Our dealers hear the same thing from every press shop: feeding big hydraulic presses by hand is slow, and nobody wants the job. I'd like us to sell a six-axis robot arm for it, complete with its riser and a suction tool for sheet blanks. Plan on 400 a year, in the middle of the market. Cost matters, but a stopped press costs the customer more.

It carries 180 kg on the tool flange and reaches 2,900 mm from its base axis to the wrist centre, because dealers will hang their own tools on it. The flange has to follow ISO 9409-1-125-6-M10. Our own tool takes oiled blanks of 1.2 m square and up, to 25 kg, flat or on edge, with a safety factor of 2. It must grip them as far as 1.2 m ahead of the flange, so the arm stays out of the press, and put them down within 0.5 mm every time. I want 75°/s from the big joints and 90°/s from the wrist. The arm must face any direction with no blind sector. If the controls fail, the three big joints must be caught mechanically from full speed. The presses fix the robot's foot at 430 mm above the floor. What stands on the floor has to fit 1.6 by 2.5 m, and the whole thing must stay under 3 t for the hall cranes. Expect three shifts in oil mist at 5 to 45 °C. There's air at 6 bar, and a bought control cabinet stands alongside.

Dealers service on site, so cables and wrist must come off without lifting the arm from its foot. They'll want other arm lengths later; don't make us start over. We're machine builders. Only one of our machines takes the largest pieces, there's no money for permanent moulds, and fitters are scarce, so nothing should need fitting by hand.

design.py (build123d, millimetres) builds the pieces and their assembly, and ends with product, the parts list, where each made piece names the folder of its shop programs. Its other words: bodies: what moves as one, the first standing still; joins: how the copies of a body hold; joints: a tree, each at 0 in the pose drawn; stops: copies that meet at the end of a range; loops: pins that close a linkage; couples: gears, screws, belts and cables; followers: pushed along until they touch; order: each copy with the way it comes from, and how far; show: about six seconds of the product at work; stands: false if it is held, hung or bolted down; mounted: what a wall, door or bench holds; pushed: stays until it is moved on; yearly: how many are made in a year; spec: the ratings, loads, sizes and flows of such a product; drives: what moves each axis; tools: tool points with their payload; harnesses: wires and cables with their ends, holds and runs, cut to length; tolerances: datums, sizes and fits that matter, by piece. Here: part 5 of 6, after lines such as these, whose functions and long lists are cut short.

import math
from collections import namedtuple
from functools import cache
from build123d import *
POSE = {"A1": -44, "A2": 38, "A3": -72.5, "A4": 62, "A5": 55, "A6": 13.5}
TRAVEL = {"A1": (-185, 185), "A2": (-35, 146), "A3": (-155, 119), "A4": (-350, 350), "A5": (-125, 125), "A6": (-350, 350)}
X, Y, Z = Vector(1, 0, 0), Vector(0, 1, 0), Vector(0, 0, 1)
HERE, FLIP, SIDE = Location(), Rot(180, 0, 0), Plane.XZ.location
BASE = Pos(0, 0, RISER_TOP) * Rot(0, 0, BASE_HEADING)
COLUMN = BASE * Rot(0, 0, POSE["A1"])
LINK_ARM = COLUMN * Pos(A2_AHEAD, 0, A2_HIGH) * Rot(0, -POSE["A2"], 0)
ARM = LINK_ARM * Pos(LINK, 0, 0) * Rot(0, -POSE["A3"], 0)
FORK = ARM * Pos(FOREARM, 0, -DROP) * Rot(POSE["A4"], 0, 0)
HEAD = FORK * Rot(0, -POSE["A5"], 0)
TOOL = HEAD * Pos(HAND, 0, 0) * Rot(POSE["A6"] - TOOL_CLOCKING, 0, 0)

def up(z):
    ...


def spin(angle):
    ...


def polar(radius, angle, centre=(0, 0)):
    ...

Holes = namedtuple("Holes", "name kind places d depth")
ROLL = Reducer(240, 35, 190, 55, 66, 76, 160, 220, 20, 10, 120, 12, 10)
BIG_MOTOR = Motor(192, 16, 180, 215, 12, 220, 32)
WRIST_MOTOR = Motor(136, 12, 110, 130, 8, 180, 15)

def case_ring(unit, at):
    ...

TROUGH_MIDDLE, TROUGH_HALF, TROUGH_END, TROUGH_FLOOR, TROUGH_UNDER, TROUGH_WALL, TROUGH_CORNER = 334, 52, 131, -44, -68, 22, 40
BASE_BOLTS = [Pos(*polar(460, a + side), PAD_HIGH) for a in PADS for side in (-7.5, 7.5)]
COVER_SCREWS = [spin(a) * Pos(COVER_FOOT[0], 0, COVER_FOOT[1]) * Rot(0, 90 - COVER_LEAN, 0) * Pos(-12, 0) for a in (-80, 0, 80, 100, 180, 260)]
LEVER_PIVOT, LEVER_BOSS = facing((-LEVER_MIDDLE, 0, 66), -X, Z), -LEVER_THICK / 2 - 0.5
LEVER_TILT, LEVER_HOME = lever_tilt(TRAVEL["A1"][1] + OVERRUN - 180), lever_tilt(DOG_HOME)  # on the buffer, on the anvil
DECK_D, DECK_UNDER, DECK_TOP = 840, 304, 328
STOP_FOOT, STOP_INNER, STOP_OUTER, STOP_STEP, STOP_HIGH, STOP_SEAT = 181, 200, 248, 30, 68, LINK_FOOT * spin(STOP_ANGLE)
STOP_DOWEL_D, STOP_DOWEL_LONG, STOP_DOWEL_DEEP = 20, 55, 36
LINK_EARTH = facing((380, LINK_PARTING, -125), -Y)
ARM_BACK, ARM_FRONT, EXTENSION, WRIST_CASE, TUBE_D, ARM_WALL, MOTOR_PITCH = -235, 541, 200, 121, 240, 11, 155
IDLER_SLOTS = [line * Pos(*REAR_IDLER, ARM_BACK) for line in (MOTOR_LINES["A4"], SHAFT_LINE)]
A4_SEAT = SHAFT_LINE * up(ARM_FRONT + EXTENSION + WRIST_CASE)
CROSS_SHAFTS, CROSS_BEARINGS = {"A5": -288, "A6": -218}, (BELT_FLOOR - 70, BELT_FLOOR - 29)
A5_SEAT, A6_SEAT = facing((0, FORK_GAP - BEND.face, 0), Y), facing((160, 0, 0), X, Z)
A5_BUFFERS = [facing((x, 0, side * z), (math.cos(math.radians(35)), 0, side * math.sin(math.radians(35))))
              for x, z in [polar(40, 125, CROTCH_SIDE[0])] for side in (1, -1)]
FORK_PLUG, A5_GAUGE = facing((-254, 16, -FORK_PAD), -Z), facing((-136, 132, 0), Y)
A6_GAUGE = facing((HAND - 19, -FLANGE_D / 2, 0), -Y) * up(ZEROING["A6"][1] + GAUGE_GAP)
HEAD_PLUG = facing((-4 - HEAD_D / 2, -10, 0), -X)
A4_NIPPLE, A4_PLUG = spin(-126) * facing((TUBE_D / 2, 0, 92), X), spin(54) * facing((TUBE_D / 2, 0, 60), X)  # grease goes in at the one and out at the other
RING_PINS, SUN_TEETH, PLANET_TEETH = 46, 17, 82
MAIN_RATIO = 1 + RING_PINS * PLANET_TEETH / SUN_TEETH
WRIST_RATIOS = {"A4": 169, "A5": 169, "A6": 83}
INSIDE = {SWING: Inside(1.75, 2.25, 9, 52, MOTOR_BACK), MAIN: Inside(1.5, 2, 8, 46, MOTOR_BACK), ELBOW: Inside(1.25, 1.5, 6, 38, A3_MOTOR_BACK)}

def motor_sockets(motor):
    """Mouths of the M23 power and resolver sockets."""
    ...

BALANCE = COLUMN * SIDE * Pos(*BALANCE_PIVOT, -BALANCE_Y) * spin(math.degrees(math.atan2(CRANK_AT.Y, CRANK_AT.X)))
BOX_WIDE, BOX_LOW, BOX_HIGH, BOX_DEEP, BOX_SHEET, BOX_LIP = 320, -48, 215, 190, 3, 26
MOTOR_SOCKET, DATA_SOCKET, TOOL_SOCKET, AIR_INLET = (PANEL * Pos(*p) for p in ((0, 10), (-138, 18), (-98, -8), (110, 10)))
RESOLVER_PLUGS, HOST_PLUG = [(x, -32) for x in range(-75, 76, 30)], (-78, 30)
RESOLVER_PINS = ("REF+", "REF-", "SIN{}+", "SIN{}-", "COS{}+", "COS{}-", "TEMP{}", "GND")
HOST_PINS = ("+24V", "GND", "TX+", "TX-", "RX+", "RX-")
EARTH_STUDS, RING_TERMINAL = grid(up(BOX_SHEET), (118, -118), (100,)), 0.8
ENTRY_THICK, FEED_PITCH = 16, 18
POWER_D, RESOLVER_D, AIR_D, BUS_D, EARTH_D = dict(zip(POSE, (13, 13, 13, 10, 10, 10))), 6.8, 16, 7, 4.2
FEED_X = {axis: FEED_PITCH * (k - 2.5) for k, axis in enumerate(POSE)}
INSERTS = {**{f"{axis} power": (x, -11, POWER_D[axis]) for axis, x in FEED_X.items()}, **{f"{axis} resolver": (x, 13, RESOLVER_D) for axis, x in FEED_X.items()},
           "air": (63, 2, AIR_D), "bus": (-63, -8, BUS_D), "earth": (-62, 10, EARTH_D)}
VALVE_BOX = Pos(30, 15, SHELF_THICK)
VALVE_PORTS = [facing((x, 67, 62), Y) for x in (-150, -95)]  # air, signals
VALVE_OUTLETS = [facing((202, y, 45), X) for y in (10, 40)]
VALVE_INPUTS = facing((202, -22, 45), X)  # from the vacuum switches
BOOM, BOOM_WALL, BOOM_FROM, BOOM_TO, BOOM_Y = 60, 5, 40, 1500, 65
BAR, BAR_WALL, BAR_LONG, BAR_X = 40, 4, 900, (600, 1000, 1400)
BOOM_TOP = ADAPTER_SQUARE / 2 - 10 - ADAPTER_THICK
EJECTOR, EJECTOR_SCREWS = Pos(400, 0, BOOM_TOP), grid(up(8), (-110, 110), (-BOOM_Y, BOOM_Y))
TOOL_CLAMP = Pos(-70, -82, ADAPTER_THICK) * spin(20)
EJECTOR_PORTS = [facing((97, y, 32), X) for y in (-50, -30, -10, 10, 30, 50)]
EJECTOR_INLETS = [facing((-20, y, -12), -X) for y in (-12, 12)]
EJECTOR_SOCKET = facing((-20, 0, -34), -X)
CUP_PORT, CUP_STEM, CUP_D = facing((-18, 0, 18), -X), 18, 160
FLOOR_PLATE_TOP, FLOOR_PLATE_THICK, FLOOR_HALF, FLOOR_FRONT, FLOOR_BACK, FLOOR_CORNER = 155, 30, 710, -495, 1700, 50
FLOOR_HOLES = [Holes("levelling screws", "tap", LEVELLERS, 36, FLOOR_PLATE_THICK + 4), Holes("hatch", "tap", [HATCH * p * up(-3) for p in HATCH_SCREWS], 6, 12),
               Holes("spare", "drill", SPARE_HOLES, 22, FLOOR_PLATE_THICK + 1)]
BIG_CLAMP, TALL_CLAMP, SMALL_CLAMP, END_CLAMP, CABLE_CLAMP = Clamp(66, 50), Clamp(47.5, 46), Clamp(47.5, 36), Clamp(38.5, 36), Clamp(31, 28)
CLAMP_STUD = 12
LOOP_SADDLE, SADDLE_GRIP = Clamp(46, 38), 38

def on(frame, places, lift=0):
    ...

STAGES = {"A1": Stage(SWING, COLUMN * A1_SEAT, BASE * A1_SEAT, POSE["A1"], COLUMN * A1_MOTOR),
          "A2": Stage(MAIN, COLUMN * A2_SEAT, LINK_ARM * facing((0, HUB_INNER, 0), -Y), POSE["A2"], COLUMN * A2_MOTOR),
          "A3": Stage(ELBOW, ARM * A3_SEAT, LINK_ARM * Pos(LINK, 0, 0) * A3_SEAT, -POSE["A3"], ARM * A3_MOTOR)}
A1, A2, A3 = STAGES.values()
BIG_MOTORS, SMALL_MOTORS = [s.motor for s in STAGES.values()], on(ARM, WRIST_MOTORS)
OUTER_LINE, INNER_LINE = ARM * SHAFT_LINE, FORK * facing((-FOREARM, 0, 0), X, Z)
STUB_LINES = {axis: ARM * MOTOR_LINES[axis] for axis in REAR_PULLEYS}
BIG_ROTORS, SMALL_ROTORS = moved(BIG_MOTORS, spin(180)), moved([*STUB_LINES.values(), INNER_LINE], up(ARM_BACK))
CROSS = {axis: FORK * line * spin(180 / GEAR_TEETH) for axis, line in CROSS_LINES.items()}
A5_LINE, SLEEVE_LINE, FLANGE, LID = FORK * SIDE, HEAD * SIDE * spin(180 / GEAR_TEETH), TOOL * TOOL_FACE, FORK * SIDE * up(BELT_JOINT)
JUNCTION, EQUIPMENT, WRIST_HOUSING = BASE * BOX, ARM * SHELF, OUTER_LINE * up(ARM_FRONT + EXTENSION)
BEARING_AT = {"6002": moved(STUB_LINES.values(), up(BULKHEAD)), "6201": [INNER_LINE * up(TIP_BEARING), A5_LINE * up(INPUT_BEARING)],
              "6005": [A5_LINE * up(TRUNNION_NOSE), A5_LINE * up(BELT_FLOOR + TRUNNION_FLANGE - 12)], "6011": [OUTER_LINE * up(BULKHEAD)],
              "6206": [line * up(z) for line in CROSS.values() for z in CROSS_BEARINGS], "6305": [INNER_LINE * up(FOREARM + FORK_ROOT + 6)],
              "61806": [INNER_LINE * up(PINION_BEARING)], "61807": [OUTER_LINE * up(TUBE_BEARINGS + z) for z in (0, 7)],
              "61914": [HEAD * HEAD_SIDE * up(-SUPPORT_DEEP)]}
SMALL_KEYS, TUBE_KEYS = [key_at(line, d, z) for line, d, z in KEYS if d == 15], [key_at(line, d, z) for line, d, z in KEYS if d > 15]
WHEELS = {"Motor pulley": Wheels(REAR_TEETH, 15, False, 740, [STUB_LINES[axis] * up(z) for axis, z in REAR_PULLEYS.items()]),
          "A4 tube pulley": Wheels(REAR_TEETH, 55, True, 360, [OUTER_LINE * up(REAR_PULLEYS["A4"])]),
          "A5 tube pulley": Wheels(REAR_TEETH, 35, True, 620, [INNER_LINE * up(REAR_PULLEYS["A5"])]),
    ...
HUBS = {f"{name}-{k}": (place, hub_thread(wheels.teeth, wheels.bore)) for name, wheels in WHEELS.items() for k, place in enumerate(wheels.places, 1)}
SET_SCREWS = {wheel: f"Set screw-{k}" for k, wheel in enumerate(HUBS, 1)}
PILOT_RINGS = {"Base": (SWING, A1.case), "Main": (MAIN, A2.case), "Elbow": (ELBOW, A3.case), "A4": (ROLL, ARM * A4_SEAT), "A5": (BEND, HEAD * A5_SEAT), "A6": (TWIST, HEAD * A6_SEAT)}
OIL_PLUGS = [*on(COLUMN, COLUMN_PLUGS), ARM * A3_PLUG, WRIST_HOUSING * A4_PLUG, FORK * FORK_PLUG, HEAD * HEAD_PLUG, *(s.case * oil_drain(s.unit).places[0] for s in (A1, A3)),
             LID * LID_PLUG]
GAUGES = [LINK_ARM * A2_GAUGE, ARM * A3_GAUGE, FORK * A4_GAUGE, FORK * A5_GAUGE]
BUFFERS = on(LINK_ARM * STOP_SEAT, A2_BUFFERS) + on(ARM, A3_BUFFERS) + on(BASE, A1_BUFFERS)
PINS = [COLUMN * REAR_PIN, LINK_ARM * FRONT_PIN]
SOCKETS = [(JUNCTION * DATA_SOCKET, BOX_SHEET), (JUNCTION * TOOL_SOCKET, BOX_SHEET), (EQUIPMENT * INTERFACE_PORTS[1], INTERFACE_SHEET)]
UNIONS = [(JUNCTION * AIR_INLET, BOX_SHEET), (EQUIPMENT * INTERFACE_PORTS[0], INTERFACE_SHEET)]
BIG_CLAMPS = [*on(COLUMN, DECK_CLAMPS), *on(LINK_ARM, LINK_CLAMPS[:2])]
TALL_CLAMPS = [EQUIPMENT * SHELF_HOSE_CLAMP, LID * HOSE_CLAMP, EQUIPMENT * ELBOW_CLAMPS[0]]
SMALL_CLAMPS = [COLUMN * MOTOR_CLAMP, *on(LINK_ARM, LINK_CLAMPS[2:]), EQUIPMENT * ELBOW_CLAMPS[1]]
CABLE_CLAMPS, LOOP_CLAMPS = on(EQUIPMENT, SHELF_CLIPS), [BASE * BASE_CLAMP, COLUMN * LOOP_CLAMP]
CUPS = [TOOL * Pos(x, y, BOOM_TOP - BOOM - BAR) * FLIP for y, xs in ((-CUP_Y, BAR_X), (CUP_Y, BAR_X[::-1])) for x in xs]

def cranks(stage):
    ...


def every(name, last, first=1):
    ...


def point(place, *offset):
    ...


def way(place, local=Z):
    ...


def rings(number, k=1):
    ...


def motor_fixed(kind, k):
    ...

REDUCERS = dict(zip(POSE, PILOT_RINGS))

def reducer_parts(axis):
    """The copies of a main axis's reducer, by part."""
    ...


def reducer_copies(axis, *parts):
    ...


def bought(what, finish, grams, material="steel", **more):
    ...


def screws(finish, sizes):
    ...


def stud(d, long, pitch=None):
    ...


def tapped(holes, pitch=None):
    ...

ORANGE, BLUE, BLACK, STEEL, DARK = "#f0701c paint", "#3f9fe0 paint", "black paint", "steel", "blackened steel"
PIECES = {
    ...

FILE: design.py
    "Signal socket": bought("round signal socket, bulkhead M20 x 1.5", "nickel", 70, "brass", threads=stud(20, 16, 1.5)),
    "Air union": bought("bulkhead union for 16 mm hose, M20 x 1.5", "nickel", 80, "brass", threads=stud(20, 16, 1.5)),
    "Lock nut": bought("lock nut M20 x 1.5", "nickel", 12, "brass", threads=tapped(Holes("nut", "tap", [FLIP], 20, 5), 1.5)),
    "Valve box": bought("valve terminal with fieldbus node in IP65 box, 24 V 20 W", "#e6e4da plastic", 4200, "PC"),
    "Ejector block": bought("vacuum ejector block, 3 stations with check valves and vacuum switches, 6 ports, fieldbus 24 V 3 W", BLUE, 2400, "aluminium"),
    "Suction cup": bought(f"bellows suction cup {CUP_D} for oiled sheet, with M10 stem", "dark grey plastic", 380, threads=stud(10, CUP_STEM)),
    **{f"{name} clamp": bought(f"conduit clamp {size.bore}, {size.high} high, with M10 screw", "black plastic", 3 * size.bore, "PA6", threads=stud(10, CLAMP_STUD))
       for name, size in (("Large", BIG_CLAMP), ("Tall", TALL_CLAMP), ("Small", SMALL_CLAMP), ("End", END_CLAMP), ("Cable", CABLE_CLAMP))},
    "Loop clamp": bought(f"split conduit clamp {LOOP_SADDLE.bore} for two M8 screws", "aluminium", 190, "aluminium"),
    **{name: {"bought": size} for name, size in {"Standoff": "STANDOFF M3x12", "Panel nut": "CLINCH M6", "Socket nut": "CLINCH M4", "Earth stud": "STUD M6x16",
                                                 "Tool dowel": "ISO2338 10x20", "Cover dowel": "ISO2338 6x16", "Locating pin": "ISO2338 20x70", "Arm dowel": "ISO2338 8x20"}.items()},
    "Stop dowel": bought(f"hardened and ground dowel pin ISO 8734 {STOP_DOWEL_D} m6 x {STOP_DOWEL_LONG}", STEEL, 135),
    # Cap screws are of grade 10.9 and tightened to torque; set screws and the studs of idlers, buffers and clamps get thread locker.
    # The carrier screws take 100 kN each, 215 MPa under their washers; A2 would slip at 32,000 N m and A3 at 19,800.
    # The round cover's screws take 40 kN each, 185 MPa under their washers; A5 would slip at 7,500 N m.
    **screws(DARK, {"Carrier washer": "ISO7089 M16"}), **screws(ORANGE, {"Extension washer": "ISO7089 M10", "Round cover washer": "ISO7089 M10"}),
    **screws(DARK, {"Anchor washer": "ISO7089 M24", "Retainer screw": "ISO4762 M4x12",
                    "Set screw": "ISO4026 M5x6", "Idler screw": "ISO4762 M8x35", "Idler washer": "ISO7089 M8", "Slide screw": "ISO7380 M6x14"}),
    **screws("zinc steel", {"Foundation washer": "ISO7089 M24", "Earth bolt": "ISO4762 M8x16", "Earth washer": "ISO7089 M8", "Earth screw": "ISO4762 M6x12"}),
    **screws(DARK, {"Anchor bolt": "ISO4017 M24x70", "Tray screw": "ISO4762 M8x16", "Board screw": "ISO4762 M3x8", "Socket screw": "ISO4762 M4x10",
                    "Carrier screw": "ISO4762 M16x60", "Main motor screw": "ISO4762 M12x30", "A3 motor screw": "ISO4762 M12x35", "Stop screw": "ISO4762 M12x35", "Pin screw": "ISO4762 M8x20",
                    "Wrist motor screw": "ISO4762 M8x30", "Fork screw": "ISO4762 M10x150", "Entry screw": "ISO4762 M6x30", "Trunnion screw": "ISO4762 M6x20",
                    "Flange screw": "ISO4762 M8x30", "Adapter screw": "ISO4762 M10x30", "Boom screw": "ISO4762 M8x35", "Bar screw": "ISO4762 M8x25",
                    "Ejector screw": "ISO4762 M8x25", "Equipment screw": "ISO4762 M10x30", "Loop clamp screw": "ISO4762 M8x50", "Holder screw": "ISO4762 M5x20"}),
    **screws(ORANGE, {"Case screw": "ISO4762 M12x50", "Extension screw": "ISO4762 M10x45", "Wrist screw": "ISO4762 M10x180", "Belt cover screw": "ISO4762 M6x25",
                      "Round cover screw": "ISO4762 M10x45", "A5 case screw": "ISO4762 M8x35", "A6 case screw": "ISO4762 M8x30", "Lid screw": "ISO7380 M6x10"}),
    **screws("zinc steel", {f"{name} screw": "ISO7380 M6x12" for name in ("Hatch", "Base cover", "Panel", "Hood", "Channel", "Interface", "Valve box")}),
}
PIECES["Floor plate"]["threads"] = tapped(FLOOR_HOLES[0]._replace(depth=FLOOR_PLATE_THICK))

CASE_SCREWS = {"A1": every("Case screw", 24), "A2": every("Case screw", 48, 25), "A3": every("Case screw", 64, 49)}
CARRIER_SCREWS = {"A1": every("Carrier screw", 18), "A2": every("Carrier screw", 36, 19), "A3": every("Carrier screw", 51, 37)}
HOUSED = ("case", "bearing", "seal")
BODIES = {
    "base": ["Base-1"],
    "stop lever": ["Stop lever-1"],
    "column": ["Column-1", *reducer_copies("A1", *HOUSED), *reducer_copies("A2", *HOUSED), *CASE_SCREWS["A1"], *CASE_SCREWS["A2"], *motor_fixed("Main", 1),
               *motor_fixed("Main", 2), *every("Main motor screw", 8), "Base O-ring-1", "Main O-ring-1", *every("Motor O-ring", 2), *every("Oil plug", 4), "Oil plug-9",
               "Long gauge cartridge-1", *every("Screw plug", 3), "Rear pin-1", *every("Pivot spacer", 2), *every("Pin screw", 3), *every("Large clamp", 2), "Small clamp-1",
               "Loop clamp-2", *every("Loop clamp screw", 4, 3), "Rating plate-1"],
    "link arm": ["Link arm-1", *reducer_copies("A2", "carrier"), *reducer_copies("A3", "carrier"), *CARRIER_SCREWS["A2"], *CARRIER_SCREWS["A3"], *every("Carrier washer", 33),
                 "Front pin-1", *every("Pin screw", 6, 4), "Foot lid-1", "Top lid-1", *every("Lid screw", 12), "Channel cover-1", *every("Channel screw", 8), "Link plug-1",
                 *every("Large clamp", 4, 3), *every("Small clamp", 3, 2), "A2 stop-1", *every("Stop dowel", 4), *every("Stop screw", 4), *every("Buffer", 2), "Earth screw-1",
                 "Gauge cartridge-1"],
    "forearm": ["Arm housing-1", *reducer_copies("A3", *HOUSED), *CASE_SCREWS["A3"], "A3 shaft seal-1", *motor_fixed("Main", 3), *every("A3 motor screw", 4),
                *(copy for k in (1, 2, 3) for copy in motor_fixed("Wrist", k)), *every("Wrist motor screw", 12), *every("Motor belt", 2), *every("Buffer", 4, 3),
                *every("Bearing 6002 outer", 2), "Bearing 6011 outer-1", "Bearing retainer-1", *every("Retainer screw", 4),
                "Arm cap-1", *every("Link plug", 3, 2), "Arm extension-1", *every("Arm dowel", 2), "Diamond pin-1",
                *every("Extension washer", 20), *every("Extension screw", 20), "Wrist housing-1", "Grease nipple-1", "Oil plug-10",
                "A4 shaft seal-1", "Gauge cartridge-2", "A4 reducer case-1", *every("Wrist screw", 20), "Equipment plate-1", *every("Equipment screw", 4),
                "Interface plate-1", *every("Interface screw", 2), "Valve box-1", *every("Valve box screw", 4), "Signal socket-3", "Air union-2", "Lock nut-3",
                "Lock nut-5", "Tall clamp-3", "Tall clamp-1", "Small clamp-4", *every("Cable clamp", 2), "Elbow O-ring-1", "A4 O-ring-1", "Motor O-ring-3",
                *every("Oil plug", 6, 5), "A4 motor idler-1", "A5 motor idler-1", *every("Idler washer", 2), *every("Idler screw", 2)],
    "fork": ["Wrist fork-1", "A4 reducer carrier-1", *every("Fork screw", 12), *every("Wrist buffer", 2), *every("Gauge cartridge", 4, 3), "Oil plug-7", "Oil plug-11",
             *every("Circlip 62", 2), *every("Cross shaft seal", 2), "Sleeve seal-1", "Sealing cap-1",
             "Trunnion-1", *every("Trunnion screw", 6), "Belt cover-1", *every("Belt cover screw", 14), "Round cover-1", *every("Round cover washer", 18), "Wrist plate-1",
             *every("Round cover screw", 18), "A5 reducer carrier-1", "A5 belt-1", "A6 belt-1", *every("Bearing 6201 outer", 2), *every("Bearing 6005 outer", 2),
             *every("Bearing 6206 outer", 4), "Bearing 6305 outer-1", "Bearing 61914 inner-1", "Tall clamp-2", "Fork O-ring-1", "Cover seal-1", *every("Cover dowel", 2),
             "A5 wrist idler-1", "A6 wrist idler-1", *every("Idler slide", 2), *every("Slide screw", 4)],
    "head": ["Swivel head-1", "A5 reducer case-1", *every("A5 case screw", 20), "A6 reducer case-1", *every("A6 case screw", 16), "Bearing 61914 outer-1", "Oil plug-8",
             "A5 O-ring-1", "A6 O-ring-1", "Head seal-1", "Gauge holder-1", *every("Holder screw", 2), "Short gauge cartridge-1"],
    "flange": ["Tool flange-1", "A6 reducer carrier-1", *every("Flange screw", 12), "Tool dowel-1", "Adapter plate-1", "Adapter shelf-1", "Adapter gusset-1",
               *every("Adapter screw", 6), *every("Boom", 2), *every("Boom screw", 4), *every("Cross bar", 3), *every("Bar screw", 6), *every("Suction cup", 6),
               "Ejector block-1", *every("Ejector screw", 4), *every("Boom nut", 14), *every("Cup nut", 6), "End clamp-1"],
    "balance cylinder": ["Balance cylinder-1", *every("Accumulator", 2), "Balance hood-1", *every("Hood screw", 4)],
    "balance rod": ["Balance rod-1"],
    "A4 rotor": ["Wrist motor rotor-1", "A4 stub shaft-1", "Small key-1", "Motor pulley-1", "Bearing 6002 inner-1", "Circlip 15-1"],
    "A5 rotor": ["Wrist motor rotor-2", "A5 stub shaft-1", "Small key-2", "Motor pulley-2", "Bearing 6002 inner-2", "Circlip 15-2"],
    "A6 rotor": ["Wrist motor rotor-3", "A6 shaft-1", "A6 pinion shaft-1", "Small key-4", "Circlip 15-3", "Circlip 12-1", "Small shim-1", "Small bore mitre gear-1",
                 "Bearing 6201 inner-1"],
    "A4 input": ["A4 tube-1", "Low key-1", "A4 tube pulley-1", "A4 reducer eccentric-1", "Bearing 6011 inner-1", "Circlip 55-1", "Snap ring-1",
                 *every("Bearing 61807 outer", 2), "Bearing 61806 outer-1"],
    "A5 tube": ["A5 tube-1", "A5 pinion tube-1", *every("Low key", 3, 2), "A5 tube pulley-1", "Mitre gear-1", "Large shim-1", "Gear seal-1", *every("Bearing 61807 inner", 2),
                "Bearing 61806 inner-1", "Circlip 30-1", "Bearing 6305 inner-1", "Needle bearing-1"],
    "A5 cross shaft": ["A5 cross shaft-1", "Small key-5", "Low key-6", "Small bore mitre gear-3", "Small shim-3", "Wrist pulley-1", *every("Bearing 6206 inner", 2)],
    "A5 input": ["A5 input shaft-1", "Small key-3", "A5 input pulley-1", "A5 reducer eccentric-1", "Bearing 6201 inner-2"],
    "A6 cross shaft": ["A6 cross shaft-1", "Small key-6", "Low key-7", "Small bore mitre gear-4", "Small shim-4", "Wrist pulley-2", *every("Bearing 6206 inner", 4, 3)],
    "A6 sleeve": ["A6 sleeve-1", *every("Low key", 5, 4), "Mitre gear-2", "Large shim-2", "Gear seal-2", "Needle bearing-2", "A6 sleeve pulley-1", *every("Bearing 6005 inner", 2)],
    "A6 input": ["A6 reducer eccentric-1", "Small bore mitre gear-2", "Small shim-2", "Small key-7"],
}
for copies in BODIES.values():
    copies += [SET_SCREWS[copy] for copy in copies if copy in SET_SCREWS]


def hinge(name, carrier, place, axis=Z, moves=None):
    limits = {"range": [end - POSE[name] for end in TRAVEL[name]]} if name in TRAVEL else {}
    return {"name": name, "type": "hinge", "on": carrier, "moves": moves or name, "at": point(place), "axis": way(place, axis), **limits}


JOINTS = [hinge("A1", "base", A1.case, -Z, "column"), hinge("A2", "column", A2.case, Z, "link arm"), hinge("A3", "link arm", A3.case, Z, "forearm"),
          hinge("A4", "forearm", ARM * A4_SEAT, Z, "fork"), hinge("A5", "fork", A5_LINE, Z, "head"), hinge("A6", "head", HEAD * A6_SEAT, Z, "flange"),
          {**hinge("stop lever", "base", BASE * LEVER_PIVOT), "range": [-2 * LEVER_TILT, 0]},
          hinge("balance cylinder", "column", BALANCE), {**hinge("balance rod", "balance cylinder", BALANCE * Pos(500, 0), X), "type": "slide"},
          hinge("A4 rotor", "forearm", SMALL_ROTORS[0]), hinge("A5 rotor", "forearm", SMALL_ROTORS[1]), hinge("A6 rotor", "fork", BEARING_AT["6201"][0]),
          hinge("A4 input", "forearm", BEARING_AT["6011"][0]), hinge("A5 tube", "fork", BEARING_AT["6305"][0]),
          *(hinge(f"{axis} cross shaft", "fork", line * up(CROSS_BEARINGS[0])) for axis, line in CROSS.items()),
          hinge("A5 input", "fork", A5_LINE), hinge("A6 sleeve", "head", BEARING_AT["6005"][0]), hinge("A6 input", "head", HEAD * A6_SEAT)]
COUPLES = [*({"follows": f"{axis} input", "drive": axis, "ratio": ratio if axis == "A5" else -ratio, "unit": True,
              "between": [f"{axis} reducer eccentric-1", f"{axis} reducer {'case' if axis == 'A5' else 'carrier'}-1"]} for axis, ratio in WRIST_RATIOS.items()),
           {"follows": "A4 rotor", "drive": "A4 input", "between": ["Motor pulley-1", "A4 tube pulley-1"], "belt": "Motor belt-1"},
           {"follows": "A5 cross shaft", "drive": "A5 input", "between": ["Wrist pulley-1", "A5 input pulley-1"], "belt": "A5 belt-1"},
           {"follows": "A5 tube", "drive": "A5 cross shaft", "ratio": 1, "between": ["Mitre gear-1", "Small bore mitre gear-3"]},
           # The A5 motor also makes up one turn for each turn of A4
           {"follows": "A5 rotor", "drive": "A5 tube", "between": ["Motor pulley-2", "A5 tube pulley-1"], "belt": "Motor belt-2"},
           {"follows": "A6 sleeve", "drive": "A6 input", "ratio": -1, "between": ["Mitre gear-2", "Small bore mitre gear-2"]},
           {"follows": "A6 cross shaft", "drive": "A6 sleeve", "between": ["Wrist pulley-2", "A6 sleeve pulley-1"], "belt": "A6 belt-1"},
           {"follows": "A6 rotor", "drive": "A6 cross shaft", "ratio": 1, "between": ["Small bore mitre gear-1", "Small bore mitre gear-4"]}]

# Inside each main reducer the sun turns three cranks, which swing two discs round the ring of pins.
for count, (axis, housing, output, sense) in enumerate((("A1", "column", "base", 1), ("A2", "column", "link arm", 1), ("A3", "forearm", "link arm", -1)), 1):
    stage, parts = STAGES[axis], reducer_parts(axis)
    BODIES[f"{axis} rotor"] = [f"Main motor rotor-{count}", *parts["sun"]]
    JOINTS.append(hinge(f"{axis} rotor", housing, stage.motor))
    COUPLES.append({"follows": f"{axis} rotor", "drive": axis, "ratio": sense * MAIN_RATIO, "between": parts["sun"] + parts["carrier"], "unit": True})
    for k, (copy, place) in enumerate(zip(parts["crank"], cranks(stage)), 1):
        BODIES[f"{axis} crank {k}"] = [copy]
        JOINTS.append(hinge(f"{axis} crank {k}", output, place))
        COUPLES.append({"follows": f"{axis} crank {k}", "drive": f"{axis} rotor", "ratio": -RING_PINS / MAIN_RATIO, "between": [copy, *parts["sun"]], "unit": True})
    for k, (copy, side) in enumerate(zip(parts["disc"], (1, -1)), 1):
        BODIES[f"{axis} disc {k}"] = [copy]
        JOINTS.append(hinge(f"{axis} disc {k}", f"{axis} crank 2", cranks(stage)[1] * Pos(side * INSIDE[stage.unit].throw, 0)))
        COUPLES.append({"follows": f"{axis} disc {k}", "drive": f"{axis} crank 2", "ratio": -1, "between": [copy, parts["crank"][1]], "unit": True})

PRESSED = {"A4 stub shaft-1": ["Bearing 6002 inner-1"], "A5 stub shaft-1": ["Bearing 6002 inner-2"], "A6 pinion shaft-1": ["Bearing 6201 inner-1"],
           "A4 tube-1": ["Bearing 6011 inner-1", *every("Bearing 61807 outer", 2)], "A5 tube-1": every("Bearing 61807 inner", 2),
           "A5 pinion tube-1": ["Bearing 61806 inner-1", "Bearing 6305 inner-1", "Needle bearing-1"], "Mitre gear-1": ["Gear seal-1"], "Mitre gear-2": ["Gear seal-2"],
           "A5 cross shaft-1": every("Bearing 6206 inner", 2), "A6 cross shaft-1": every("Bearing 6206 inner", 4, 3), "A5 input shaft-1": ["Bearing 6201 inner-2"],
           "A6 sleeve-1": [*every("Bearing 6005 inner", 2), "Needle bearing-2"], "Trunnion-1": [*every("Bearing 6005 outer", 2), "Bearing 61914 inner-1", "Sleeve seal-1"],
           "Arm housing-1": [*every("Bearing 6002 outer", 2), "Bearing 6011 outer-1", "A3 shaft seal-1", "Arm cap-1", *every("Link plug", 3, 2), "Arm dowel-1"],
           "Arm extension-1": ["Arm dowel-2"], "Wrist housing-1": ["A4 shaft seal-1", "Diamond pin-1"], "Base-1": ["Lever pin-1"],
           "Wrist fork-1": ["Bearing 6201 outer-1", "Bearing 6305 outer-1", *every("Bearing 6206 outer", 4), *every("Cover dowel", 2), *every("Cross shaft seal", 2), "Sealing cap-1"],
           "Swivel head-1": ["Bearing 61914 outer-1", "Head seal-1"], "Link arm-1": ["Link plug-1", *every("Stop dowel", 4)], "Tool flange-1": ["Tool dowel-1"],
           "Riser top-1": ["Locating pin-1", "Sword pin-1"], "Junction tray-1": [*every("Standoff", 6), *every("Panel nut", 4), *every("Earth stud", 2)],
           "Connector panel-1": [*every("Socket nut", 4), *every("Panel nut", 8, 5)]}
# The gaskets and the rating plates are self-adhesive.
GLUED = {"Connector panel-1": [*every("Box gasket", 2), "Lid gasket-1"], "Column-1": ["Rating plate-1"], "Wrist fork-1": ["Wrist plate-1"]}
# MAG fillet welds
WELDED = [("Riser wall-1", "Riser wall-2"), *((wall, plate) for wall in every("Riser wall", 2) for plate in ("Floor plate-1", "Riser top-1")),
          *((foot, "Floor plate-1") for foot in every("Anchor foot", 6)),
          ("Adapter shelf-1", "Adapter plate-1"), ("Adapter gusset-1", "Adapter plate-1"), ("Adapter gusset-1", "Adapter shelf-1")]


def put(copies, place=None, travel=60, local=Z):
    """A step of assembly: the copies come along an axis of a place."""
    return {"put": [copies] if isinstance(copies, str) else copies, **({"from": way(place, local), "travel": travel} if place is not None else {})}

def steer(copy, place, *moves):
    """A step whose copy leaves its place by several moves in turn."""
    return {"put": [copy], "path": [way(place, move) for move in moves]}


def group(name, *steps):
    return {"group": name, "steps": list(steps)}


def each(name, places, first=1, travel=40):
    return [put(f"{name}-{k}", place, travel) for k, place in enumerate(places, first)]


def key(kind, k):
    return put(f"{kind} key-{k}", (SMALL_KEYS if kind == "Small" else TUBE_KEYS)[k - 1], 8)


def fit_wheel(copy, line, travel, local=Z):
    """A wheel slides on over its key; its set screw comes in beside it and is tightened."""
    place, thread = HUBS[copy]
    return [put(copy, line, travel, local), {"put": [SET_SCREWS[copy]], "path": [way(place, Y * (thread.depth + (10 if "gear" in copy else 4))), way(line, local * travel)]}]


def fit_motor(kind, k, place, screws=None):
    motor, bolts = [*motor_fixed(kind, k), f"{kind} motor rotor-{k}"], put(screws or every(f"{kind} motor screw", 4 * k, 4 * k - 3), place, 250, -Z)
    if kind == "Wrist":
        return [put(motor, place, 220, -Z), bolts]
    return [group(f"motor {k}", put(motor), put(f"Motor O-ring-{k}", place, 10)), put(f"@motor {k}", place, 220, -Z), bolts]


def reducer_group(axis, *steps):
    """A reducer gets its O-ring on the bench."""
    return group(f"{axis} reducer", put(reducer_copies(axis)), put(f"{REDUCERS[axis]} O-ring-1", PILOT_RINGS[REDUCERS[axis]][1], 330, -Z), *steps)


def cross_shaft_group(axis, k):
    line = CROSS[axis]
    return group(f"{axis} cross shaft", put(f"{axis} cross shaft-1"), put(rings("6206", 2 * k - 1), line, 60, -Z), put(rings("6206", 2 * k), line, 100),
                 put(f"Small shim-{k + 2}", line, 30, -Z), key("Small", 4 + k), *fit_wheel(f"Small bore mitre gear-{k + 2}", line, 30, -Z))


def stub_steps(axis, k):
    """With the idler backed off, the belt lies slack round the tube's pulley, and the motor's plain pulley slides into it."""
    line = STUB_LINES[axis]
    to_bore = Vector((line.inverse() * ARM * IDLER_SLOTS[k - 1] * up(-ARM_BACK)).position) * -1
    return [steer(f"{axis} motor idler-1", line, to_bore, Z * -120), put(f"Idler washer-{k}", line, 20, -Z), put(f"Idler screw-{k}", line, 60, -Z),
            group(f"{axis} stub", put(f"{axis} stub shaft-1"), key("Small", k), *fit_wheel(f"Motor pulley-{k}", line, 120, -Z), put(rings("6002", k), line, 20),
                  put(f"Circlip 15-{k}", line, 20)),
            {"put": [f"Motor belt-{k}"], "in_place": "threaded"}, put(f"@{axis} stub", line, 120, -Z)]


ORDER = [
    put(every("Foundation stud", 6)),
    group("riser", put("Floor plate-1"), put(every("Anchor foot", 6), HERE, 60, -Z), put("Riser wall-1", HERE, 100), put("Riser wall-2", HERE, 260), put("Riser top-1", HERE),
          put(every("Levelling nut", 4), HERE), put(every("Levelling screw", 4), HERE, 240), put(every("Levelling foot", 4), HERE, 60, -Z),
          put(["Locating pin-1", "Sword pin-1"], HERE)),
    put("@riser", HERE, 220), put(every("Foundation washer", 6), HERE), put(every("Foundation nut", 6), HERE), put("Hatch-1", HERE), put(every("Hatch screw", 4), HERE, 20),
    reducer_group("A1", put("Oil plug-9", OIL_PLUGS[8])), reducer_group("A2"), reducer_group("A3", put("Oil plug-10", OIL_PLUGS[9])),
    group("column", put("Column-1"), put("@A1 reducer", A1.case, 160), put(CASE_SCREWS["A1"], A1.case, 90), put("Loop clamp-2", LOOP_CLAMPS[1]),
          put(every("Loop clamp screw", 4, 3), LOOP_CLAMPS[1]), put("Long gauge cartridge-1", HERE, 110)),
    group("pedestal", put("Base-1"), put("Notch pin-1", HERE), *each("Buffer", BUFFERS[4:], 5, 20),
          steer("Stop lever-1", BASE * LEVER_PIVOT * spin(LEVER_TILT), X * 50, Y * -12, X * 210),
          steer("Lever pin-1", BASE * LEVER_PIVOT, Z * 96, X * 200), put("Loop clamp-1", HERE, 140), put(every("Loop clamp screw", 2), HERE, 140),
          put("@column", HERE, 150), put(CARRIER_SCREWS["A1"], A1.case, 250)),
    put("@pedestal", HERE, 100), put(every("Anchor washer", 8), HERE, 100),
    *(steer(f"Anchor bolt-{k}", BASE, Z * 85, p.position * 0.7) for k, p in enumerate(BASE_BOLTS, 1)),
    put("Earth washer-1", HERE, 20), put("Earth bolt-1", HERE, 30),
    *fit_motor("Main", 1, A1.motor), put("@A2 reducer", A2.case, 180), put(CASE_SCREWS["A2"], A2.case, 90), *fit_motor("Main", 2, A2.motor),
    put(every("Oil plug", 2), HERE, 100), put(every("Oil plug", 4, 3), COLUMN, 250, Y),
    put([*every("Screw plug", 3), "Rating plate-1"], COLUMN, 30, Y), put("Small clamp-1", HERE, 750),
    *(steer(f"Large clamp-{k}", BIG_CLAMPS[k - 1], Z * 14, Y * 320) for k in (1, 2)),
    group("link", put("Link arm-1"), put(every("Stop dowel", 4), LINK_ARM * STOP_SEAT), put("A2 stop-1", LINK_ARM * STOP_SEAT), put(every("Stop screw", 4), LINK_ARM * STOP_SEAT, 100),
          *each("Buffer", BUFFERS[:2], travel=20), put("Gauge cartridge-1", GAUGES[0], 35)),
    put("@link", A2.case, 100), put(every("Carrier washer", 18), A2.case, 380), put(CARRIER_SCREWS["A2"], A2.case, 380), put("Foot lid-1", A2.case, 260),
    put(every("Lid screw", 6), A2.case, 260),
    put("Link plug-1", LINK_ARM, 20, Y), put([*every("Large clamp", 4, 3), *every("Small clamp", 3, 2)], A2.case, 130),
    group("counterbalance", put(["Balance cylinder-1", "Balance rod-1"]), *(steer(copy, BALANCE, X * -24, Z * 150) for copy in every("Accumulator", 2))),
    put("@counterbalance", BALANCE, 400, Vector(-0.5, 1, 0).normalized()),
    put(every("Pivot spacer", 2), PINS[0], 120, -X), put("Rear pin-1", A2.case, 300), put("Front pin-1", A2.case, 180), put(every("Pin screw", 6), A2.case, 30),
    put("Balance hood-1", BALANCE, 300, Y), put(every("Hood screw", 4), BALANCE, 20, Y),
    group("arm", put("Arm housing-1"), put("A3 shaft seal-1", A3.case, 80), put("@A3 reducer", A3.case, 400), put(CASE_SCREWS["A3"], A3.case, 100), put("Oil plug-5", ARM),
          *each("Buffer", BUFFERS[2:4], 3, 20), put("Arm cap-1", ARM, 20, Y), put("Gauge cartridge-2", GAUGES[1], 35), put("Arm dowel-1", OUTER_LINE)),
    put("@arm", A3.case, 100, -Z), put(every("Carrier washer", 33, 19), A3.case, 180), put(CARRIER_SCREWS["A3"], A3.case, 180), put("Top lid-1", A3.case),
    put(every("Lid screw", 12, 7), A3.case, 20), *fit_motor("Main", 3, A3.motor, every("A3 motor screw", 4)), put("Arm extension-1", OUTER_LINE), put("Arm dowel-2", OUTER_LINE),
    *(steer(f"Extension {name}-{k}", OUTER_LINE, Z * 46, p.position * 2) for name in ("washer", "screw") for k, p in enumerate(case_ring(ROLL, HERE), 1)),
    reducer_group("A4", put("Fork O-ring-1", OUTER_LINE, 10), put(every("Wrist screw", 20), OUTER_LINE, 190)), reducer_group("A5"),
    reducer_group("A6", put("Small shim-2", HEAD, 30, -X), key("Small", 7), *fit_wheel("Small bore mitre gear-2", HEAD, 30, -X)),
    group("head", put("Swivel head-1"), put("@A6 reducer", HEAD, 170, X), put(every("A6 case screw", 16), HEAD, 60, X), put("@A5 reducer", HEAD, 100, Y),
          put(every("A5 case screw", 20), HEAD, 70, Y), put(rings("61914"), HEAD, 40, -Y), put("Head seal-1", HEAD, 30, -Y), put("Oil plug-8", HEAD * HEAD_PLUG),
          put("Tool flange-1", FLANGE), put(every("Flange screw", 12), FLANGE), put("Tool dowel-1", FLANGE), put("Gauge holder-1", HEAD * A6_GAUGE),
          put([*every("Holder screw", 2), "Short gauge cartridge-1"], HEAD * A6_GAUGE)),
    group("A6 pinion", put("A6 pinion shaft-1"), put("Circlip 15-3", INNER_LINE, 90), put("Small shim-1", INNER_LINE, 90), key("Small", 4),
          *fit_wheel("Small bore mitre gear-1", INNER_LINE, 90)),
    *(group(f"hollow gear {k}", put(f"Mitre gear-{k}"), put(f"Gear seal-{k}", place, 40)) for k, place in enumerate(WHEELS["Mitre gear"].places, 1)),
    group("A5 pinion", put("A5 pinion tube-1"), put("Needle bearing-1", INNER_LINE, 30, -Z), put(rings("6305"), INNER_LINE, 70), put("Large shim-1", INNER_LINE, 40),
          key("Low", 3), put("@hollow gear 1", INNER_LINE, 30), fit_wheel("Mitre gear-1", INNER_LINE, 30)[1]),
    cross_shaft_group("A5", 1), cross_shaft_group("A6", 2),
    group("trunnion", put("Trunnion-1"), put("Sleeve seal-1", A5_LINE, 30, -Z), put(rings("6005", 1), A5_LINE, 30, -Z), put(rings("6005", 2), A5_LINE, 30),
          put("A6 sleeve-1", A5_LINE, 130), put("Needle bearing-2", A5_LINE, 30), put("Large shim-2", A5_LINE, 40, -Z), key("Low", 4), put("@hollow gear 2", A5_LINE, 30, -Z),
          fit_wheel("Mitre gear-2", A5_LINE, 30, -Z)[1], key("Low", 5), *fit_wheel("A6 sleeve pulley-1", A5_LINE, 40)),
    group("A5 input", put("A5 input shaft-1"), key("Small", 3), *fit_wheel("A5 input pulley-1", A5_LINE, 60), put(rings("6201", 2), A5_LINE, 20)),
    group("belt cover", put("Belt cover-1"), put("Cover seal-1", LID, 10, -Z), put("Oil plug-11", LID)),
    group("wrist housing", put("Wrist housing-1"), put("A4 shaft seal-1", OUTER_LINE, 20, -Z), put("Grease nipple-1", OUTER_LINE * A4_NIPPLE),
          put("Diamond pin-1", OUTER_LINE), put("Oil plug-6", OUTER_LINE * A4_PLUG)),
    group("wrist", put("Wrist fork-1"), *each("Wrist buffer", on(FORK, A5_BUFFERS), travel=20), put("Oil plug-7", FORK * FORK_PLUG), *each("Gauge cartridge", GAUGES[2:], 3),
          put("@A6 pinion", INNER_LINE, 220, -Z), put(rings("6201"), INNER_LINE, 300), put("Circlip 12-1", INNER_LINE, 300), put("Sealing cap-1", INNER_LINE, 300),
          put("@A5 pinion", INNER_LINE, 380, -Z), put("@A5 cross shaft", A5_LINE, 150), put("@A6 cross shaft", A5_LINE, 150), put(every("Circlip 62", 2), A5_LINE, 90),
          put(every("Cross shaft seal", 2), A5_LINE, 90), key("Low", 6), key("Low", 7), *fit_wheel("Wrist pulley-2", A5_LINE, 60), *fit_wheel("Wrist pulley-1", A5_LINE, 60),
          put("@head", FORK, 260, X), put("Round cover-1", FORK, 60, Y), put(every("Round cover washer", 18), FORK, 70, Y),
          put(every("Round cover screw", 18), FORK, 70, Y), put("@trunnion", A5_LINE, 150),
          put(every("Trunnion screw", 6), A5_LINE), put("@A5 input", A5_LINE, 240), put(every("Idler slide", 2), A5_LINE), put(every("Slide screw", 4), A5_LINE),
          # Without its idler each belt is 4 mm slack or more: it is hooked over the flanged pulley and slides onto the plain one.
          {"put": ["A6 belt-1"], "in_place": "threaded"}, put("A6 wrist idler-1", A5_LINE), {"put": ["A5 belt-1"], "in_place": "threaded"}, put("A5 wrist idler-1", A5_LINE, 80),
          put(every("Cover dowel", 2), A5_LINE), put("@belt cover", A5_LINE), put(every("Belt cover screw", 14), A5_LINE), put("Tall clamp-2", A5_LINE), put("Wrist plate-1", FORK),
          put("@A4 reducer", INNER_LINE, 320, -Z), put(every("Fork screw", 12), INNER_LINE, 200, -Z), put("@wrist housing", INNER_LINE, 260, -Z),
          put(rings("61806"), INNER_LINE, 90, -Z), put("Circlip 30-1", INNER_LINE, 90, -Z)),
    put("@wrist", OUTER_LINE, 130),
    group("middle tube", put("A5 tube-1"), put(rings("61807", 2), INNER_LINE, 50, -Z), put(rings("61807", 1), INNER_LINE, 50, -Z), key("Low", 2)),
    group("drive tubes", put("A4 tube-1"), put(rings("6011"), OUTER_LINE, 60, -Z), put("Circlip 55-1", OUTER_LINE, 60, -Z),
          key("Low", 1), *fit_wheel("A4 tube pulley-1", OUTER_LINE, 40, -Z), put("@middle tube", OUTER_LINE, 900, -Z), put("Snap ring-1", OUTER_LINE, 40, -Z),
          *fit_wheel("A5 tube pulley-1", INNER_LINE, 40, -Z)),
    put("@drive tubes", OUTER_LINE, 950, -Z), put("Bearing retainer-1", OUTER_LINE, 100, -Z), put(every("Retainer screw", 4), OUTER_LINE, 100, -Z),
    put("A6 shaft-1", OUTER_LINE, 920, -Z), *stub_steps("A4", 1), *stub_steps("A5", 2),
    *(step for k, place in enumerate(SMALL_MOTORS, 1) for step in fit_motor("Wrist", k, place)), put(every("Link plug", 3, 2), ARM, 20, -Y),
    group("equipment", put("Equipment plate-1"), put("Interface plate-1", EQUIPMENT, 30, -Z), put(every("Interface screw", 2), EQUIPMENT, 20, -Z),
          put(["Tall clamp-3", "Small clamp-4", *every("Cable clamp", 2)], EQUIPMENT, 20, -Z), put("Tall clamp-1", EQUIPMENT),
          put(["Signal socket-3", "Air union-2"], UNIONS[1][0], 30), put(["Lock nut-3", "Lock nut-5"], UNIONS[1][0], 20, -Z)),
    put("@equipment", EQUIPMENT, 400), put(every("Equipment screw", 4), EQUIPMENT), put("Valve box-1", EQUIPMENT), put(every("Valve box screw", 4), EQUIPMENT, 120),
    group("adapter", put("Adapter plate-1"), put("Adapter shelf-1", FLANGE), put("Adapter gusset-1", FLANGE, 260)),
    put("@adapter", FLANGE, 150), put(every("Adapter screw", 6), FLANGE, 280), put("End clamp-1", FLANGE, 280),
    group("tool frame", put(every("Boom", 2)), put(every("Cross bar", 3), TOOL, 40, -Z), put(every("Bar screw", 6), TOOL, 60, -Z),
          put(every("Suction cup", 6), TOOL, 30, -Z), put("Ejector block-1", TOOL), put(every("Ejector screw", 4), TOOL, 90),
          put([*every("Boom nut", 14, 9), *every("Cup nut", 6)], TOOL, 70), put(every("Boom nut", 8, 5), TOOL, 70, -Z)),
    put("@tool frame", FLANGE, 260), put(every("Boom screw", 4), TOOL), put(every("Boom nut", 4), TOOL, 70, -Z),
    group("junction box", put("Junction tray-1"), put([*every("Standoff", 6), *every("Earth stud", 2)], JUNCTION, 20, -Z), put(every("Panel nut", 4), JUNCTION, 20, -Z),
          put("Resolver board-1", JUNCTION, 220), put(every("Board screw", 6), JUNCTION, 220)),
    put("@junction box", JUNCTION), put(every("Tray screw", 4), JUNCTION, 100), put("Cable entry-1", JUNCTION, 100), put(every("Entry screw", 2), JUNCTION, 220),
    group("panel", put("Connector panel-1"), put([*every("Socket nut", 4), *every("Panel nut", 8, 5), *every("Box gasket", 2)], JUNCTION, 220, -Z), put("Lid gasket-1", JUNCTION),
          put("Motor socket-1", JUNCTION), put(every("Socket screw", 4), JUNCTION), put([*every("Signal socket", 2), "Air union-1"], JUNCTION),
          put(["Lock nut-1", "Lock nut-2", "Lock nut-4"], JUNCTION, 220, -Z)),
    put("@panel", JUNCTION, 220), put(every("Panel screw", 4), JUNCTION, 20), put(every("Earth nut", 2), JUNCTION, 220), put("Earth screw-1", A2.case, 130),
    put("Box lid-1", JUNCTION), put(every("Panel screw", 8, 5), JUNCTION, 20),
    put("Channel cover-1", A2.case), put(every("Channel screw", 8), A2.case, 20),
    {**put("Base cover-2", BASE, 500, X), "turn": {"at": point(BASE), "axis": way(BASE), "angle": 180}}, put("Base cover-1", BASE, 500, X),
    *each("Base cover screw", on(BASE, COVER_SCREWS), travel=20),
]


# ---------------------------------------------------------------- wiring
# The controller stands in its own cabinet, which fuses every rail, and whose stop circuit cuts the drives and the brake supply.
# Earth: each motor's core earths the link that carries it; the box and the link arm have wires of their own, and the base a bolt.
# Motor socket: six inverters on 600 V DC; A1 to A3 14 A (40 A peak) on 4 mm2, A4 to A6 7 A (20 A peak) on 1.5 mm2.
#   Each motor's cable also carries its brake's 24 V from the cabinet's brake relay: 1.2 A for A1 to A3, 0.7 A for A4 to A6.
# Data socket: 24 V 0.5 A and RS-422 for the resolver board, which makes 12 V and 3.3 V and reads each motor's resolver and thermistor at J1 to J6.
# Tool socket and air inlet: 24 V 1 A, fieldbus and air at 6 bar for the valve box, whose two lines work the ejectors; the fieldbus goes on to their vacuum switches.
# Each screen is earthed all round in its own insert of the junction box's cable entry, and in the shell of its M23 plug.
FLEX_RATING = "for continuous flexing on 7.5 d"
CORE_COLOURS = ("white", "brown", "green", "yellow", "grey", "pink", "blue", "red")
FIELDBUS = [[net, str(k), str(k), colour, amps] for k, (net, colour, amps) in
            enumerate((("SHIELD", "grey", 0), ("V+", "red", 1), ("V-", "black", 1), ("CAN_H", "white", 0.05), ("CAN_L", "blue", 0.05)), 1)]
MOTORS = dict(zip(POSE, [(f"Main motor housing-{k}", BIG_MOTOR, p) for k, p in enumerate(BIG_MOTORS, 1)] +
                  [(f"Wrist motor housing-{k}", WRIST_MOTOR, p) for k, p in enumerate(SMALL_MOTORS, 1)]))


def end(copy, by, place, **more):
    return {"on": copy, "by": by, "at": point(place), "out": way(place), **more}


def ring_end(copy, place, out):
    return {**end(copy, "ring M6", place, row=way(place)), "out": way(place, out)}


def held(name, places, first=1):
    return {f"{name}-{k}": {"by": f"{name}-{k}", "at": point(p, 0, 0, CLAMPS[name].high), "along": way(p, X)} for k, p in enumerate(places, first)}


def breakout(frame, at, along):
    return {"at": point(frame, *at), "along": way(frame, Vector(along).normalized())}


def led(frame, *points):
    return [point(frame, *p) for p in points]


def covered(cover, *via):
    return {"via": list(via), "cover": cover}


def hose(colour, d, start, finish):
    return {"kind": f"{colour} PU hose", "d": d, "from": start, "to": finish}


def fieldbus(start, finish):
    return {"kind": "5x0.5 violet screened robot cable", "d": BUS_D, "from": start, "to": finish, "cores": FIELDBUS}


def motor_cables(k, axis):
    mm2, amps, brake = (4, 14, 1.2) if axis in STAGES else (1.5, 7, 0.7)
    power = (("U", "brown", amps), ("V", "black", amps), ("PE", "green-yellow", 0), ("BRAKE+", "red 1 mm2", brake), ("BRAKE-", "blue 1 mm2", brake), ("W", "grey", amps))
    return [{"kind": f"6x{mm2} screened robot cable 600 V, {FLEX_RATING}", "d": POWER_D[axis], "from": f"{axis} feed", "to": f"{axis} power",
             "cores": [[net if net == "PE" else f"{axis}_{net}", str(pin), str(pin), colour, load] for pin, (net, colour, load) in enumerate(power, 1)]},
            {"kind": f"8x0.25 screened robot cable, {FLEX_RATING}", "d": RESOLVER_D, "from": f"J{k}", "to": f"{axis} resolver",
             "cores": [[net.format(k), str(pin), str(pin), colour, 0.05] for pin, (net, colour) in enumerate(zip(RESOLVER_PINS, CORE_COLOURS), 1)]}]


CLAMPS = {"Large clamp": BIG_CLAMP, "Tall clamp": TALL_CLAMP, "Small clamp": SMALL_CLAMP, "End clamp": END_CLAMP, "Cable clamp": CABLE_CLAMP, "Loop clamp": LOOP_SADDLE}
BEHIND = up(-16) * FLIP  # the inner end of a socket or union
# The cables lie loose and greased in a springy polyurethane guide tube, which rolls in a U between the base's trough and the deck and takes the wear.
# Its upper run slides over the two horns at the back
LOOP_LOW, LOOP_HIGH = TROUGH_FLOOR + LOOP_SADDLE.bore / 2, DECK_UNDER - LOOP_SADDLE.bore / 2
A1_LOOP = [(*polar(r, a), LOOP_LOW + share * (LOOP_HIGH - LOOP_LOW)) for r, a, share in (
    (350, 276, 0), (360, 305, 0), (360, 334, 0), (360, 354, 0.04), (366, 7, 0.2), (376, 13, 0.5), (378, 7, 0.8), (378, 354, 0.96), (378, 334, 1),
    (376, 305, 1), (372, 270, 1), (364, 230, 0.98))]
# Free lengths on both sides of each insert of the cable entry: in the junction box, and in the base up to the guide tube
TAILS = {**{f"{axis} power": (170, long) for axis, long in zip(POSE, (270, 255, 238, 220, 205, 194))},
         **{f"{axis} resolver": pair for axis, pair in zip(POSE, ((260, 275), (290, 258), (285, 235), (285, 220), (290, 205), (260, 195)))},
         "air": (180, 200), "bus": (175, 285), "earth": (180, 280)}
ROBOT_HARNESS = {
    "name": "Robot", "after": "Panel screw-1",
    "ends": {**{f"{axis} feed": end("Motor socket-1", "ferrule", JUNCTION * MOTOR_SOCKET * Pos(x, 0, -14) * FLIP, row=way(JUNCTION, Y), pitch=5) for axis, x in FEED_X.items()},
             **{f"J{k}": {"board": "Resolver board-1", "ref": f"J{k}", "keyed": "axis number on plug and board"} for k in range(1, 7)},
             **{f"{axis} {name}": end(copy, "M23", place * socket, keyed="insert and cut length") for axis, (copy, motor, place) in MOTORS.items()
                for name, socket in zip(("power", "resolver"), motor_sockets(motor))},
             "air in": end("Air union-1", "fitting", UNIONS[0][0] * BEHIND), "air out": end("Air union-2", "fitting", UNIONS[1][0] * BEHIND),
             "bus in": end("Signal socket-2", "solder", SOCKETS[1][0] * BEHIND), "bus out": end("Signal socket-3", "solder", SOCKETS[2][0] * BEHIND),
             "box earth": ring_end("Junction tray-1", JUNCTION * EARTH_STUDS[1], -Y), "link earth": ring_end("Link arm-1", LINK_ARM * LINK_EARTH, -X)},
    "holds": {**held("Large clamp", BIG_CLAMPS), **held("Tall clamp", TALL_CLAMPS[2:], 3), **held("Small clamp", SMALL_CLAMPS), **held("Cable clamp", CABLE_CLAMPS),
              **held("Loop clamp", LOOP_CLAMPS), "well": breakout(BASE, (-350, -140, 68), (0.4, -1, 0)),
              **{f"{line} insert": {"by": "Cable entry-1", **breakout(JUNCTION, (x, y, BOX_SHEET + ENTRY_THICK / 2), Z)} for line, (x, y, _) in INSERTS.items()},
              "deck": breakout(COLUMN, (-345, 10, 338), (-0.15, 0.85, 0.45)),
              "upper fork": breakout(ARM, (-185, 180, 50), (-0.1, 0, -1)), "lower fork": breakout(ARM, (-190, 175, -90), -Z)},
    "runs": [*([f"{axis} feed", TAILS[f"{axis} power"][0], f"{axis} power insert"] for axis in POSE), *([f"{line} in", TAILS[line][0], f"{line} insert"] for line in ("air", "bus")),
             ["box earth", TAILS["earth"][0], *led(JUNCTION, (-112, 55, 45), (-75, 20, 65)), "earth insert"], ["Small clamp-2", 165, "link earth"],
             *([f"J{k}", TAILS[f"A{k} resolver"][0], point(JUNCTION, 0.8 * x, 55, 100), f"A{k} resolver insert"] for k, (x, _) in enumerate(RESOLVER_PLUGS, 1)),
             *([f"{line} insert", long, "well"] for line, (_, long) in TAILS.items()),
             covered("sleeve", "well", 305, "Loop clamp-1"), covered("sleeve", "Loop clamp-1", 2100, *led(BASE, *A1_LOOP), "Loop clamp-2"), covered("sleeve", "Loop clamp-2", 380, "deck"),
             ["deck", 450, *led(COLUMN, (-290, 130, 420), (-190, 195, 470)), "A1 power"], ["deck", 460, *led(COLUMN, (-285, 120, 440), (-190, 180, 510)), "A1 resolver"],
             ["deck", 900, *led(COLUMN, (-270, 135, 385), (0, 190, 385), (180, 190, 450), (232, 205, 570)), "A2 power"],
             ["deck", 935, *led(COLUMN, (-275, 145, 400), (0, 205, 385), (190, 205, 450), (250, 210, 570)), "A2 resolver"],
             covered("conduit 50", "deck", 790, *led(COLUMN, (-420, 180, 385), (-395, 340, 385), (-250, 425, 380)), "Large clamp-1",
                     800, *led(COLUMN, *((*polar(410, a), 372) for a in (72, 44, 16))), "Large clamp-2", 880, *led(COLUMN, (330, -330, 440), (350, -370, 700)), "Large clamp-3",
                     617, "Large clamp-4"),
             covered("conduit 36", "Large clamp-4", 1280, *led(LINK_ARM, (1200, -520, 20), (1455, -545, -180)), "Tall clamp-3"),
             ["Tall clamp-3", 550, *led(EQUIPMENT, (370, 60, -50), (410, 200, -150)), "air out"],
             ["Tall clamp-3", 515, *led(EQUIPMENT, (350, 60, -50), (345, 185, -150)), "bus out"],
             covered("ties", "deck", 640, *led(COLUMN, (-290, 75, 430), (-200, 20, 440), (-150, -100, 410), (-60, -165, 380)), "Small clamp-1"),
             covered("conduit 36", "Small clamp-1", 820, *led(COLUMN, (210, -350, 470), (350, -365, 640)), "Small clamp-2", 617, "Small clamp-3",
                     980, *led(LINK_ARM, (1200, -420, -60), (1400, -400, -160)), "Small clamp-4"),
             covered("ties", "Small clamp-4", 360, *led(EQUIPMENT, (255, 40, -32)), "Cable clamp-1", 196, "Cable clamp-2", 205, "upper fork", 140, "lower fork"),
             ["Cable clamp-2", 255, "A4 power"], ["Cable clamp-2", 260, "A4 resolver"], ["upper fork", 195, "A6 power"], ["upper fork", 185, "A6 resolver"],
             ["lower fork", 200, "A5 power"], ["lower fork", 185, "A5 resolver"],
             ["lower fork", 290, point(ARM, -152, 226, -200), "A3 power"], ["lower fork", 300, point(ARM, -152, 250, -190), "A3 resolver"]],
    "wires": [["PE", "box earth.1", "link earth.1", "4 mm2 green-yellow flex"]],
    "cables": [*(cable for k, axis in enumerate(POSE, 1) for cable in motor_cables(k, axis)), hose("blue", AIR_D, "air in", "air out"), fieldbus("bus in", "bus out")]}
EARTH_HARNESS = {
    "name": "Earth", "after": "Panel screw-1", "runs": [["socket", 260, "stud"]], "wires": [["PE", "socket.1", "stud.1", "4 mm2 green-yellow"]],
    "ends": {"socket": end("Motor socket-1", "ferrule", JUNCTION * MOTOR_SOCKET * Pos(52, 0, -14) * FLIP), "stud": ring_end("Junction tray-1", JUNCTION * EARTH_STUDS[0], -Y)}}
DATA_HARNESS = {
    "name": "Data", "after": "Panel screw-1", "ends": {"J7": {"board": "Resolver board-1", "ref": "J7"}, "socket": end("Signal socket-1", "solder", SOCKETS[0][0] * BEHIND)},
    "runs": [covered("twisted", "J7", 215, "socket")],
    "wires": [[net, f"J7.{pin}", f"socket.{pin}", f"AWG22 {colour}", 0.5 if pin < 3 else 0.05]
              for pin, (net, colour) in enumerate(zip(HOST_PINS, ("red", "black", *CORE_COLOURS)), 1)]}
VALVE_HARNESSES = [
    {"name": "Valve air", "ends": {"plate": end("Air union-2", "fitting", UNIONS[1][0] * up(28)), "box": end("Valve box-1", "fitting", EQUIPMENT * VALVE_BOX * VALVE_PORTS[0])},
     "runs": [["plate", 900, *led(EQUIPMENT, (330, 235, -395), (243, 225, -346), (150, 215, -275), (98, 215, -146), (25, 200, -55), (-90, 185, 20)), "box"]],
     "cables": [hose("white", 16, "plate", "box")]},
    {"name": "Valve bus", "ends": {"plate": end("Signal socket-3", "M12 5", SOCKETS[2][0] * up(28)), "box": end("Valve box-1", "M12 5", EQUIPMENT * VALVE_BOX * VALVE_PORTS[1])},
     "runs": [["plate", 840, *led(EQUIPMENT, (265, 195, -429), (163, 195, -412), (134, 195, -311), (89, 195, -110), (0, 185, 20)), "box"]], "cables": [fieldbus("plate", "box")]}]
# The last loop is one size thinner, and long enough to wind once round the head at either end of A6
TOOL_HARNESS = {
    "name": "Tool", "ends": {**{f"valve {k}": end("Valve box-1", "fitting", EQUIPMENT * VALVE_BOX * p) for k, p in enumerate(VALVE_OUTLETS, 1)},
                             **{f"ejector {k}": end("Ejector block-1", "fitting", TOOL * EJECTOR * p) for k, p in enumerate(EJECTOR_INLETS, 1)},
                             "bus": end("Valve box-1", "M12 5", EQUIPMENT * VALVE_BOX * VALVE_INPUTS), "switches": end("Ejector block-1", "M12 5", TOOL * EJECTOR * EJECTOR_SOCKET)},
    "holds": {**held("Tall clamp", TALL_CLAMPS[:2]), **held("End clamp", [FLANGE * TOOL_CLAMP])},
    "runs": [*([f"valve {k}", 240, "Tall clamp-1"] for k in (1, 2)), ["bus", 215, "Tall clamp-1"],
             covered("conduit 36", "Tall clamp-1", 1600, *led(ARM, (580, -10, 160), (628, -200, 85), (715, -490, -190), (835, -520, -446), (930, -400, -476), (1035, -230, -421)),
                     "Tall clamp-2"),
             covered("conduit 29", "Tall clamp-2", 1640, *led(TOOL, (-200, -40, -250), (-120, 160, -330), (30, 310, -350), (230, 290, -350), (300, 120, -370), (200, -40, -400),
                                                              (70, -82, -290)), "End clamp-1"),
             *(["End clamp-1", long, name] for name, long in (("ejector 1", 460), ("ejector 2", 520), ("switches", 380)))],
    "cables": [*(hose("blue", 12, f"valve {k}", f"ejector {k}") for k in (1, 2)), fieldbus("bus", "switches")]}


def vacuum_line(k):
    """The hose from an ejector to a cup, tied to the cross bars."""
    side, bar = (-1, k) if k < 3 else (1, 5 - k)
    ties = [((x, side * (36 - 14 * bar), BOOM_TOP - BOOM + 4), X) for x in BAR_X[:bar]] + [((BAR_X[bar] - BAR / 2 - 4, side * 270, BOOM_TOP - BOOM - BAR / 2), Y)]
    holds = {f"tie {n}": {**({"tie": f"Cross bar-{n}"} if n > bar else {"by": "tape", "on": f"Cross bar-{n}"}), **breakout(TOOL, *tie)}
             for n, tie in enumerate(ties, 1)}
    lengths = ([300], [150, 515], [150, 402, 525])[bar]
    return {"name": f"Vacuum {k + 1}", "holds": holds, "cables": [hose("white", 8, "ejector", "cup")],
            "ends": {"ejector": end("Ejector block-1", "fitting", TOOL * EJECTOR * EJECTOR_PORTS[k]), "cup": end(f"Suction cup-{k + 1}", "fitting", CUPS[k] * CUP_PORT)},
            "runs": [["ejector", *(item for pair in zip(lengths, holds) for item in pair), 205, point(TOOL, BAR_X[bar] - 62, side * 380, -15), "cup"]]}


HARNESSES = [ROBOT_HARNESS, EARTH_HARNESS, DATA_HARNESS, *VALVE_HARNESSES, TOOL_HARNESS, *map(vacuum_line, range(6))]
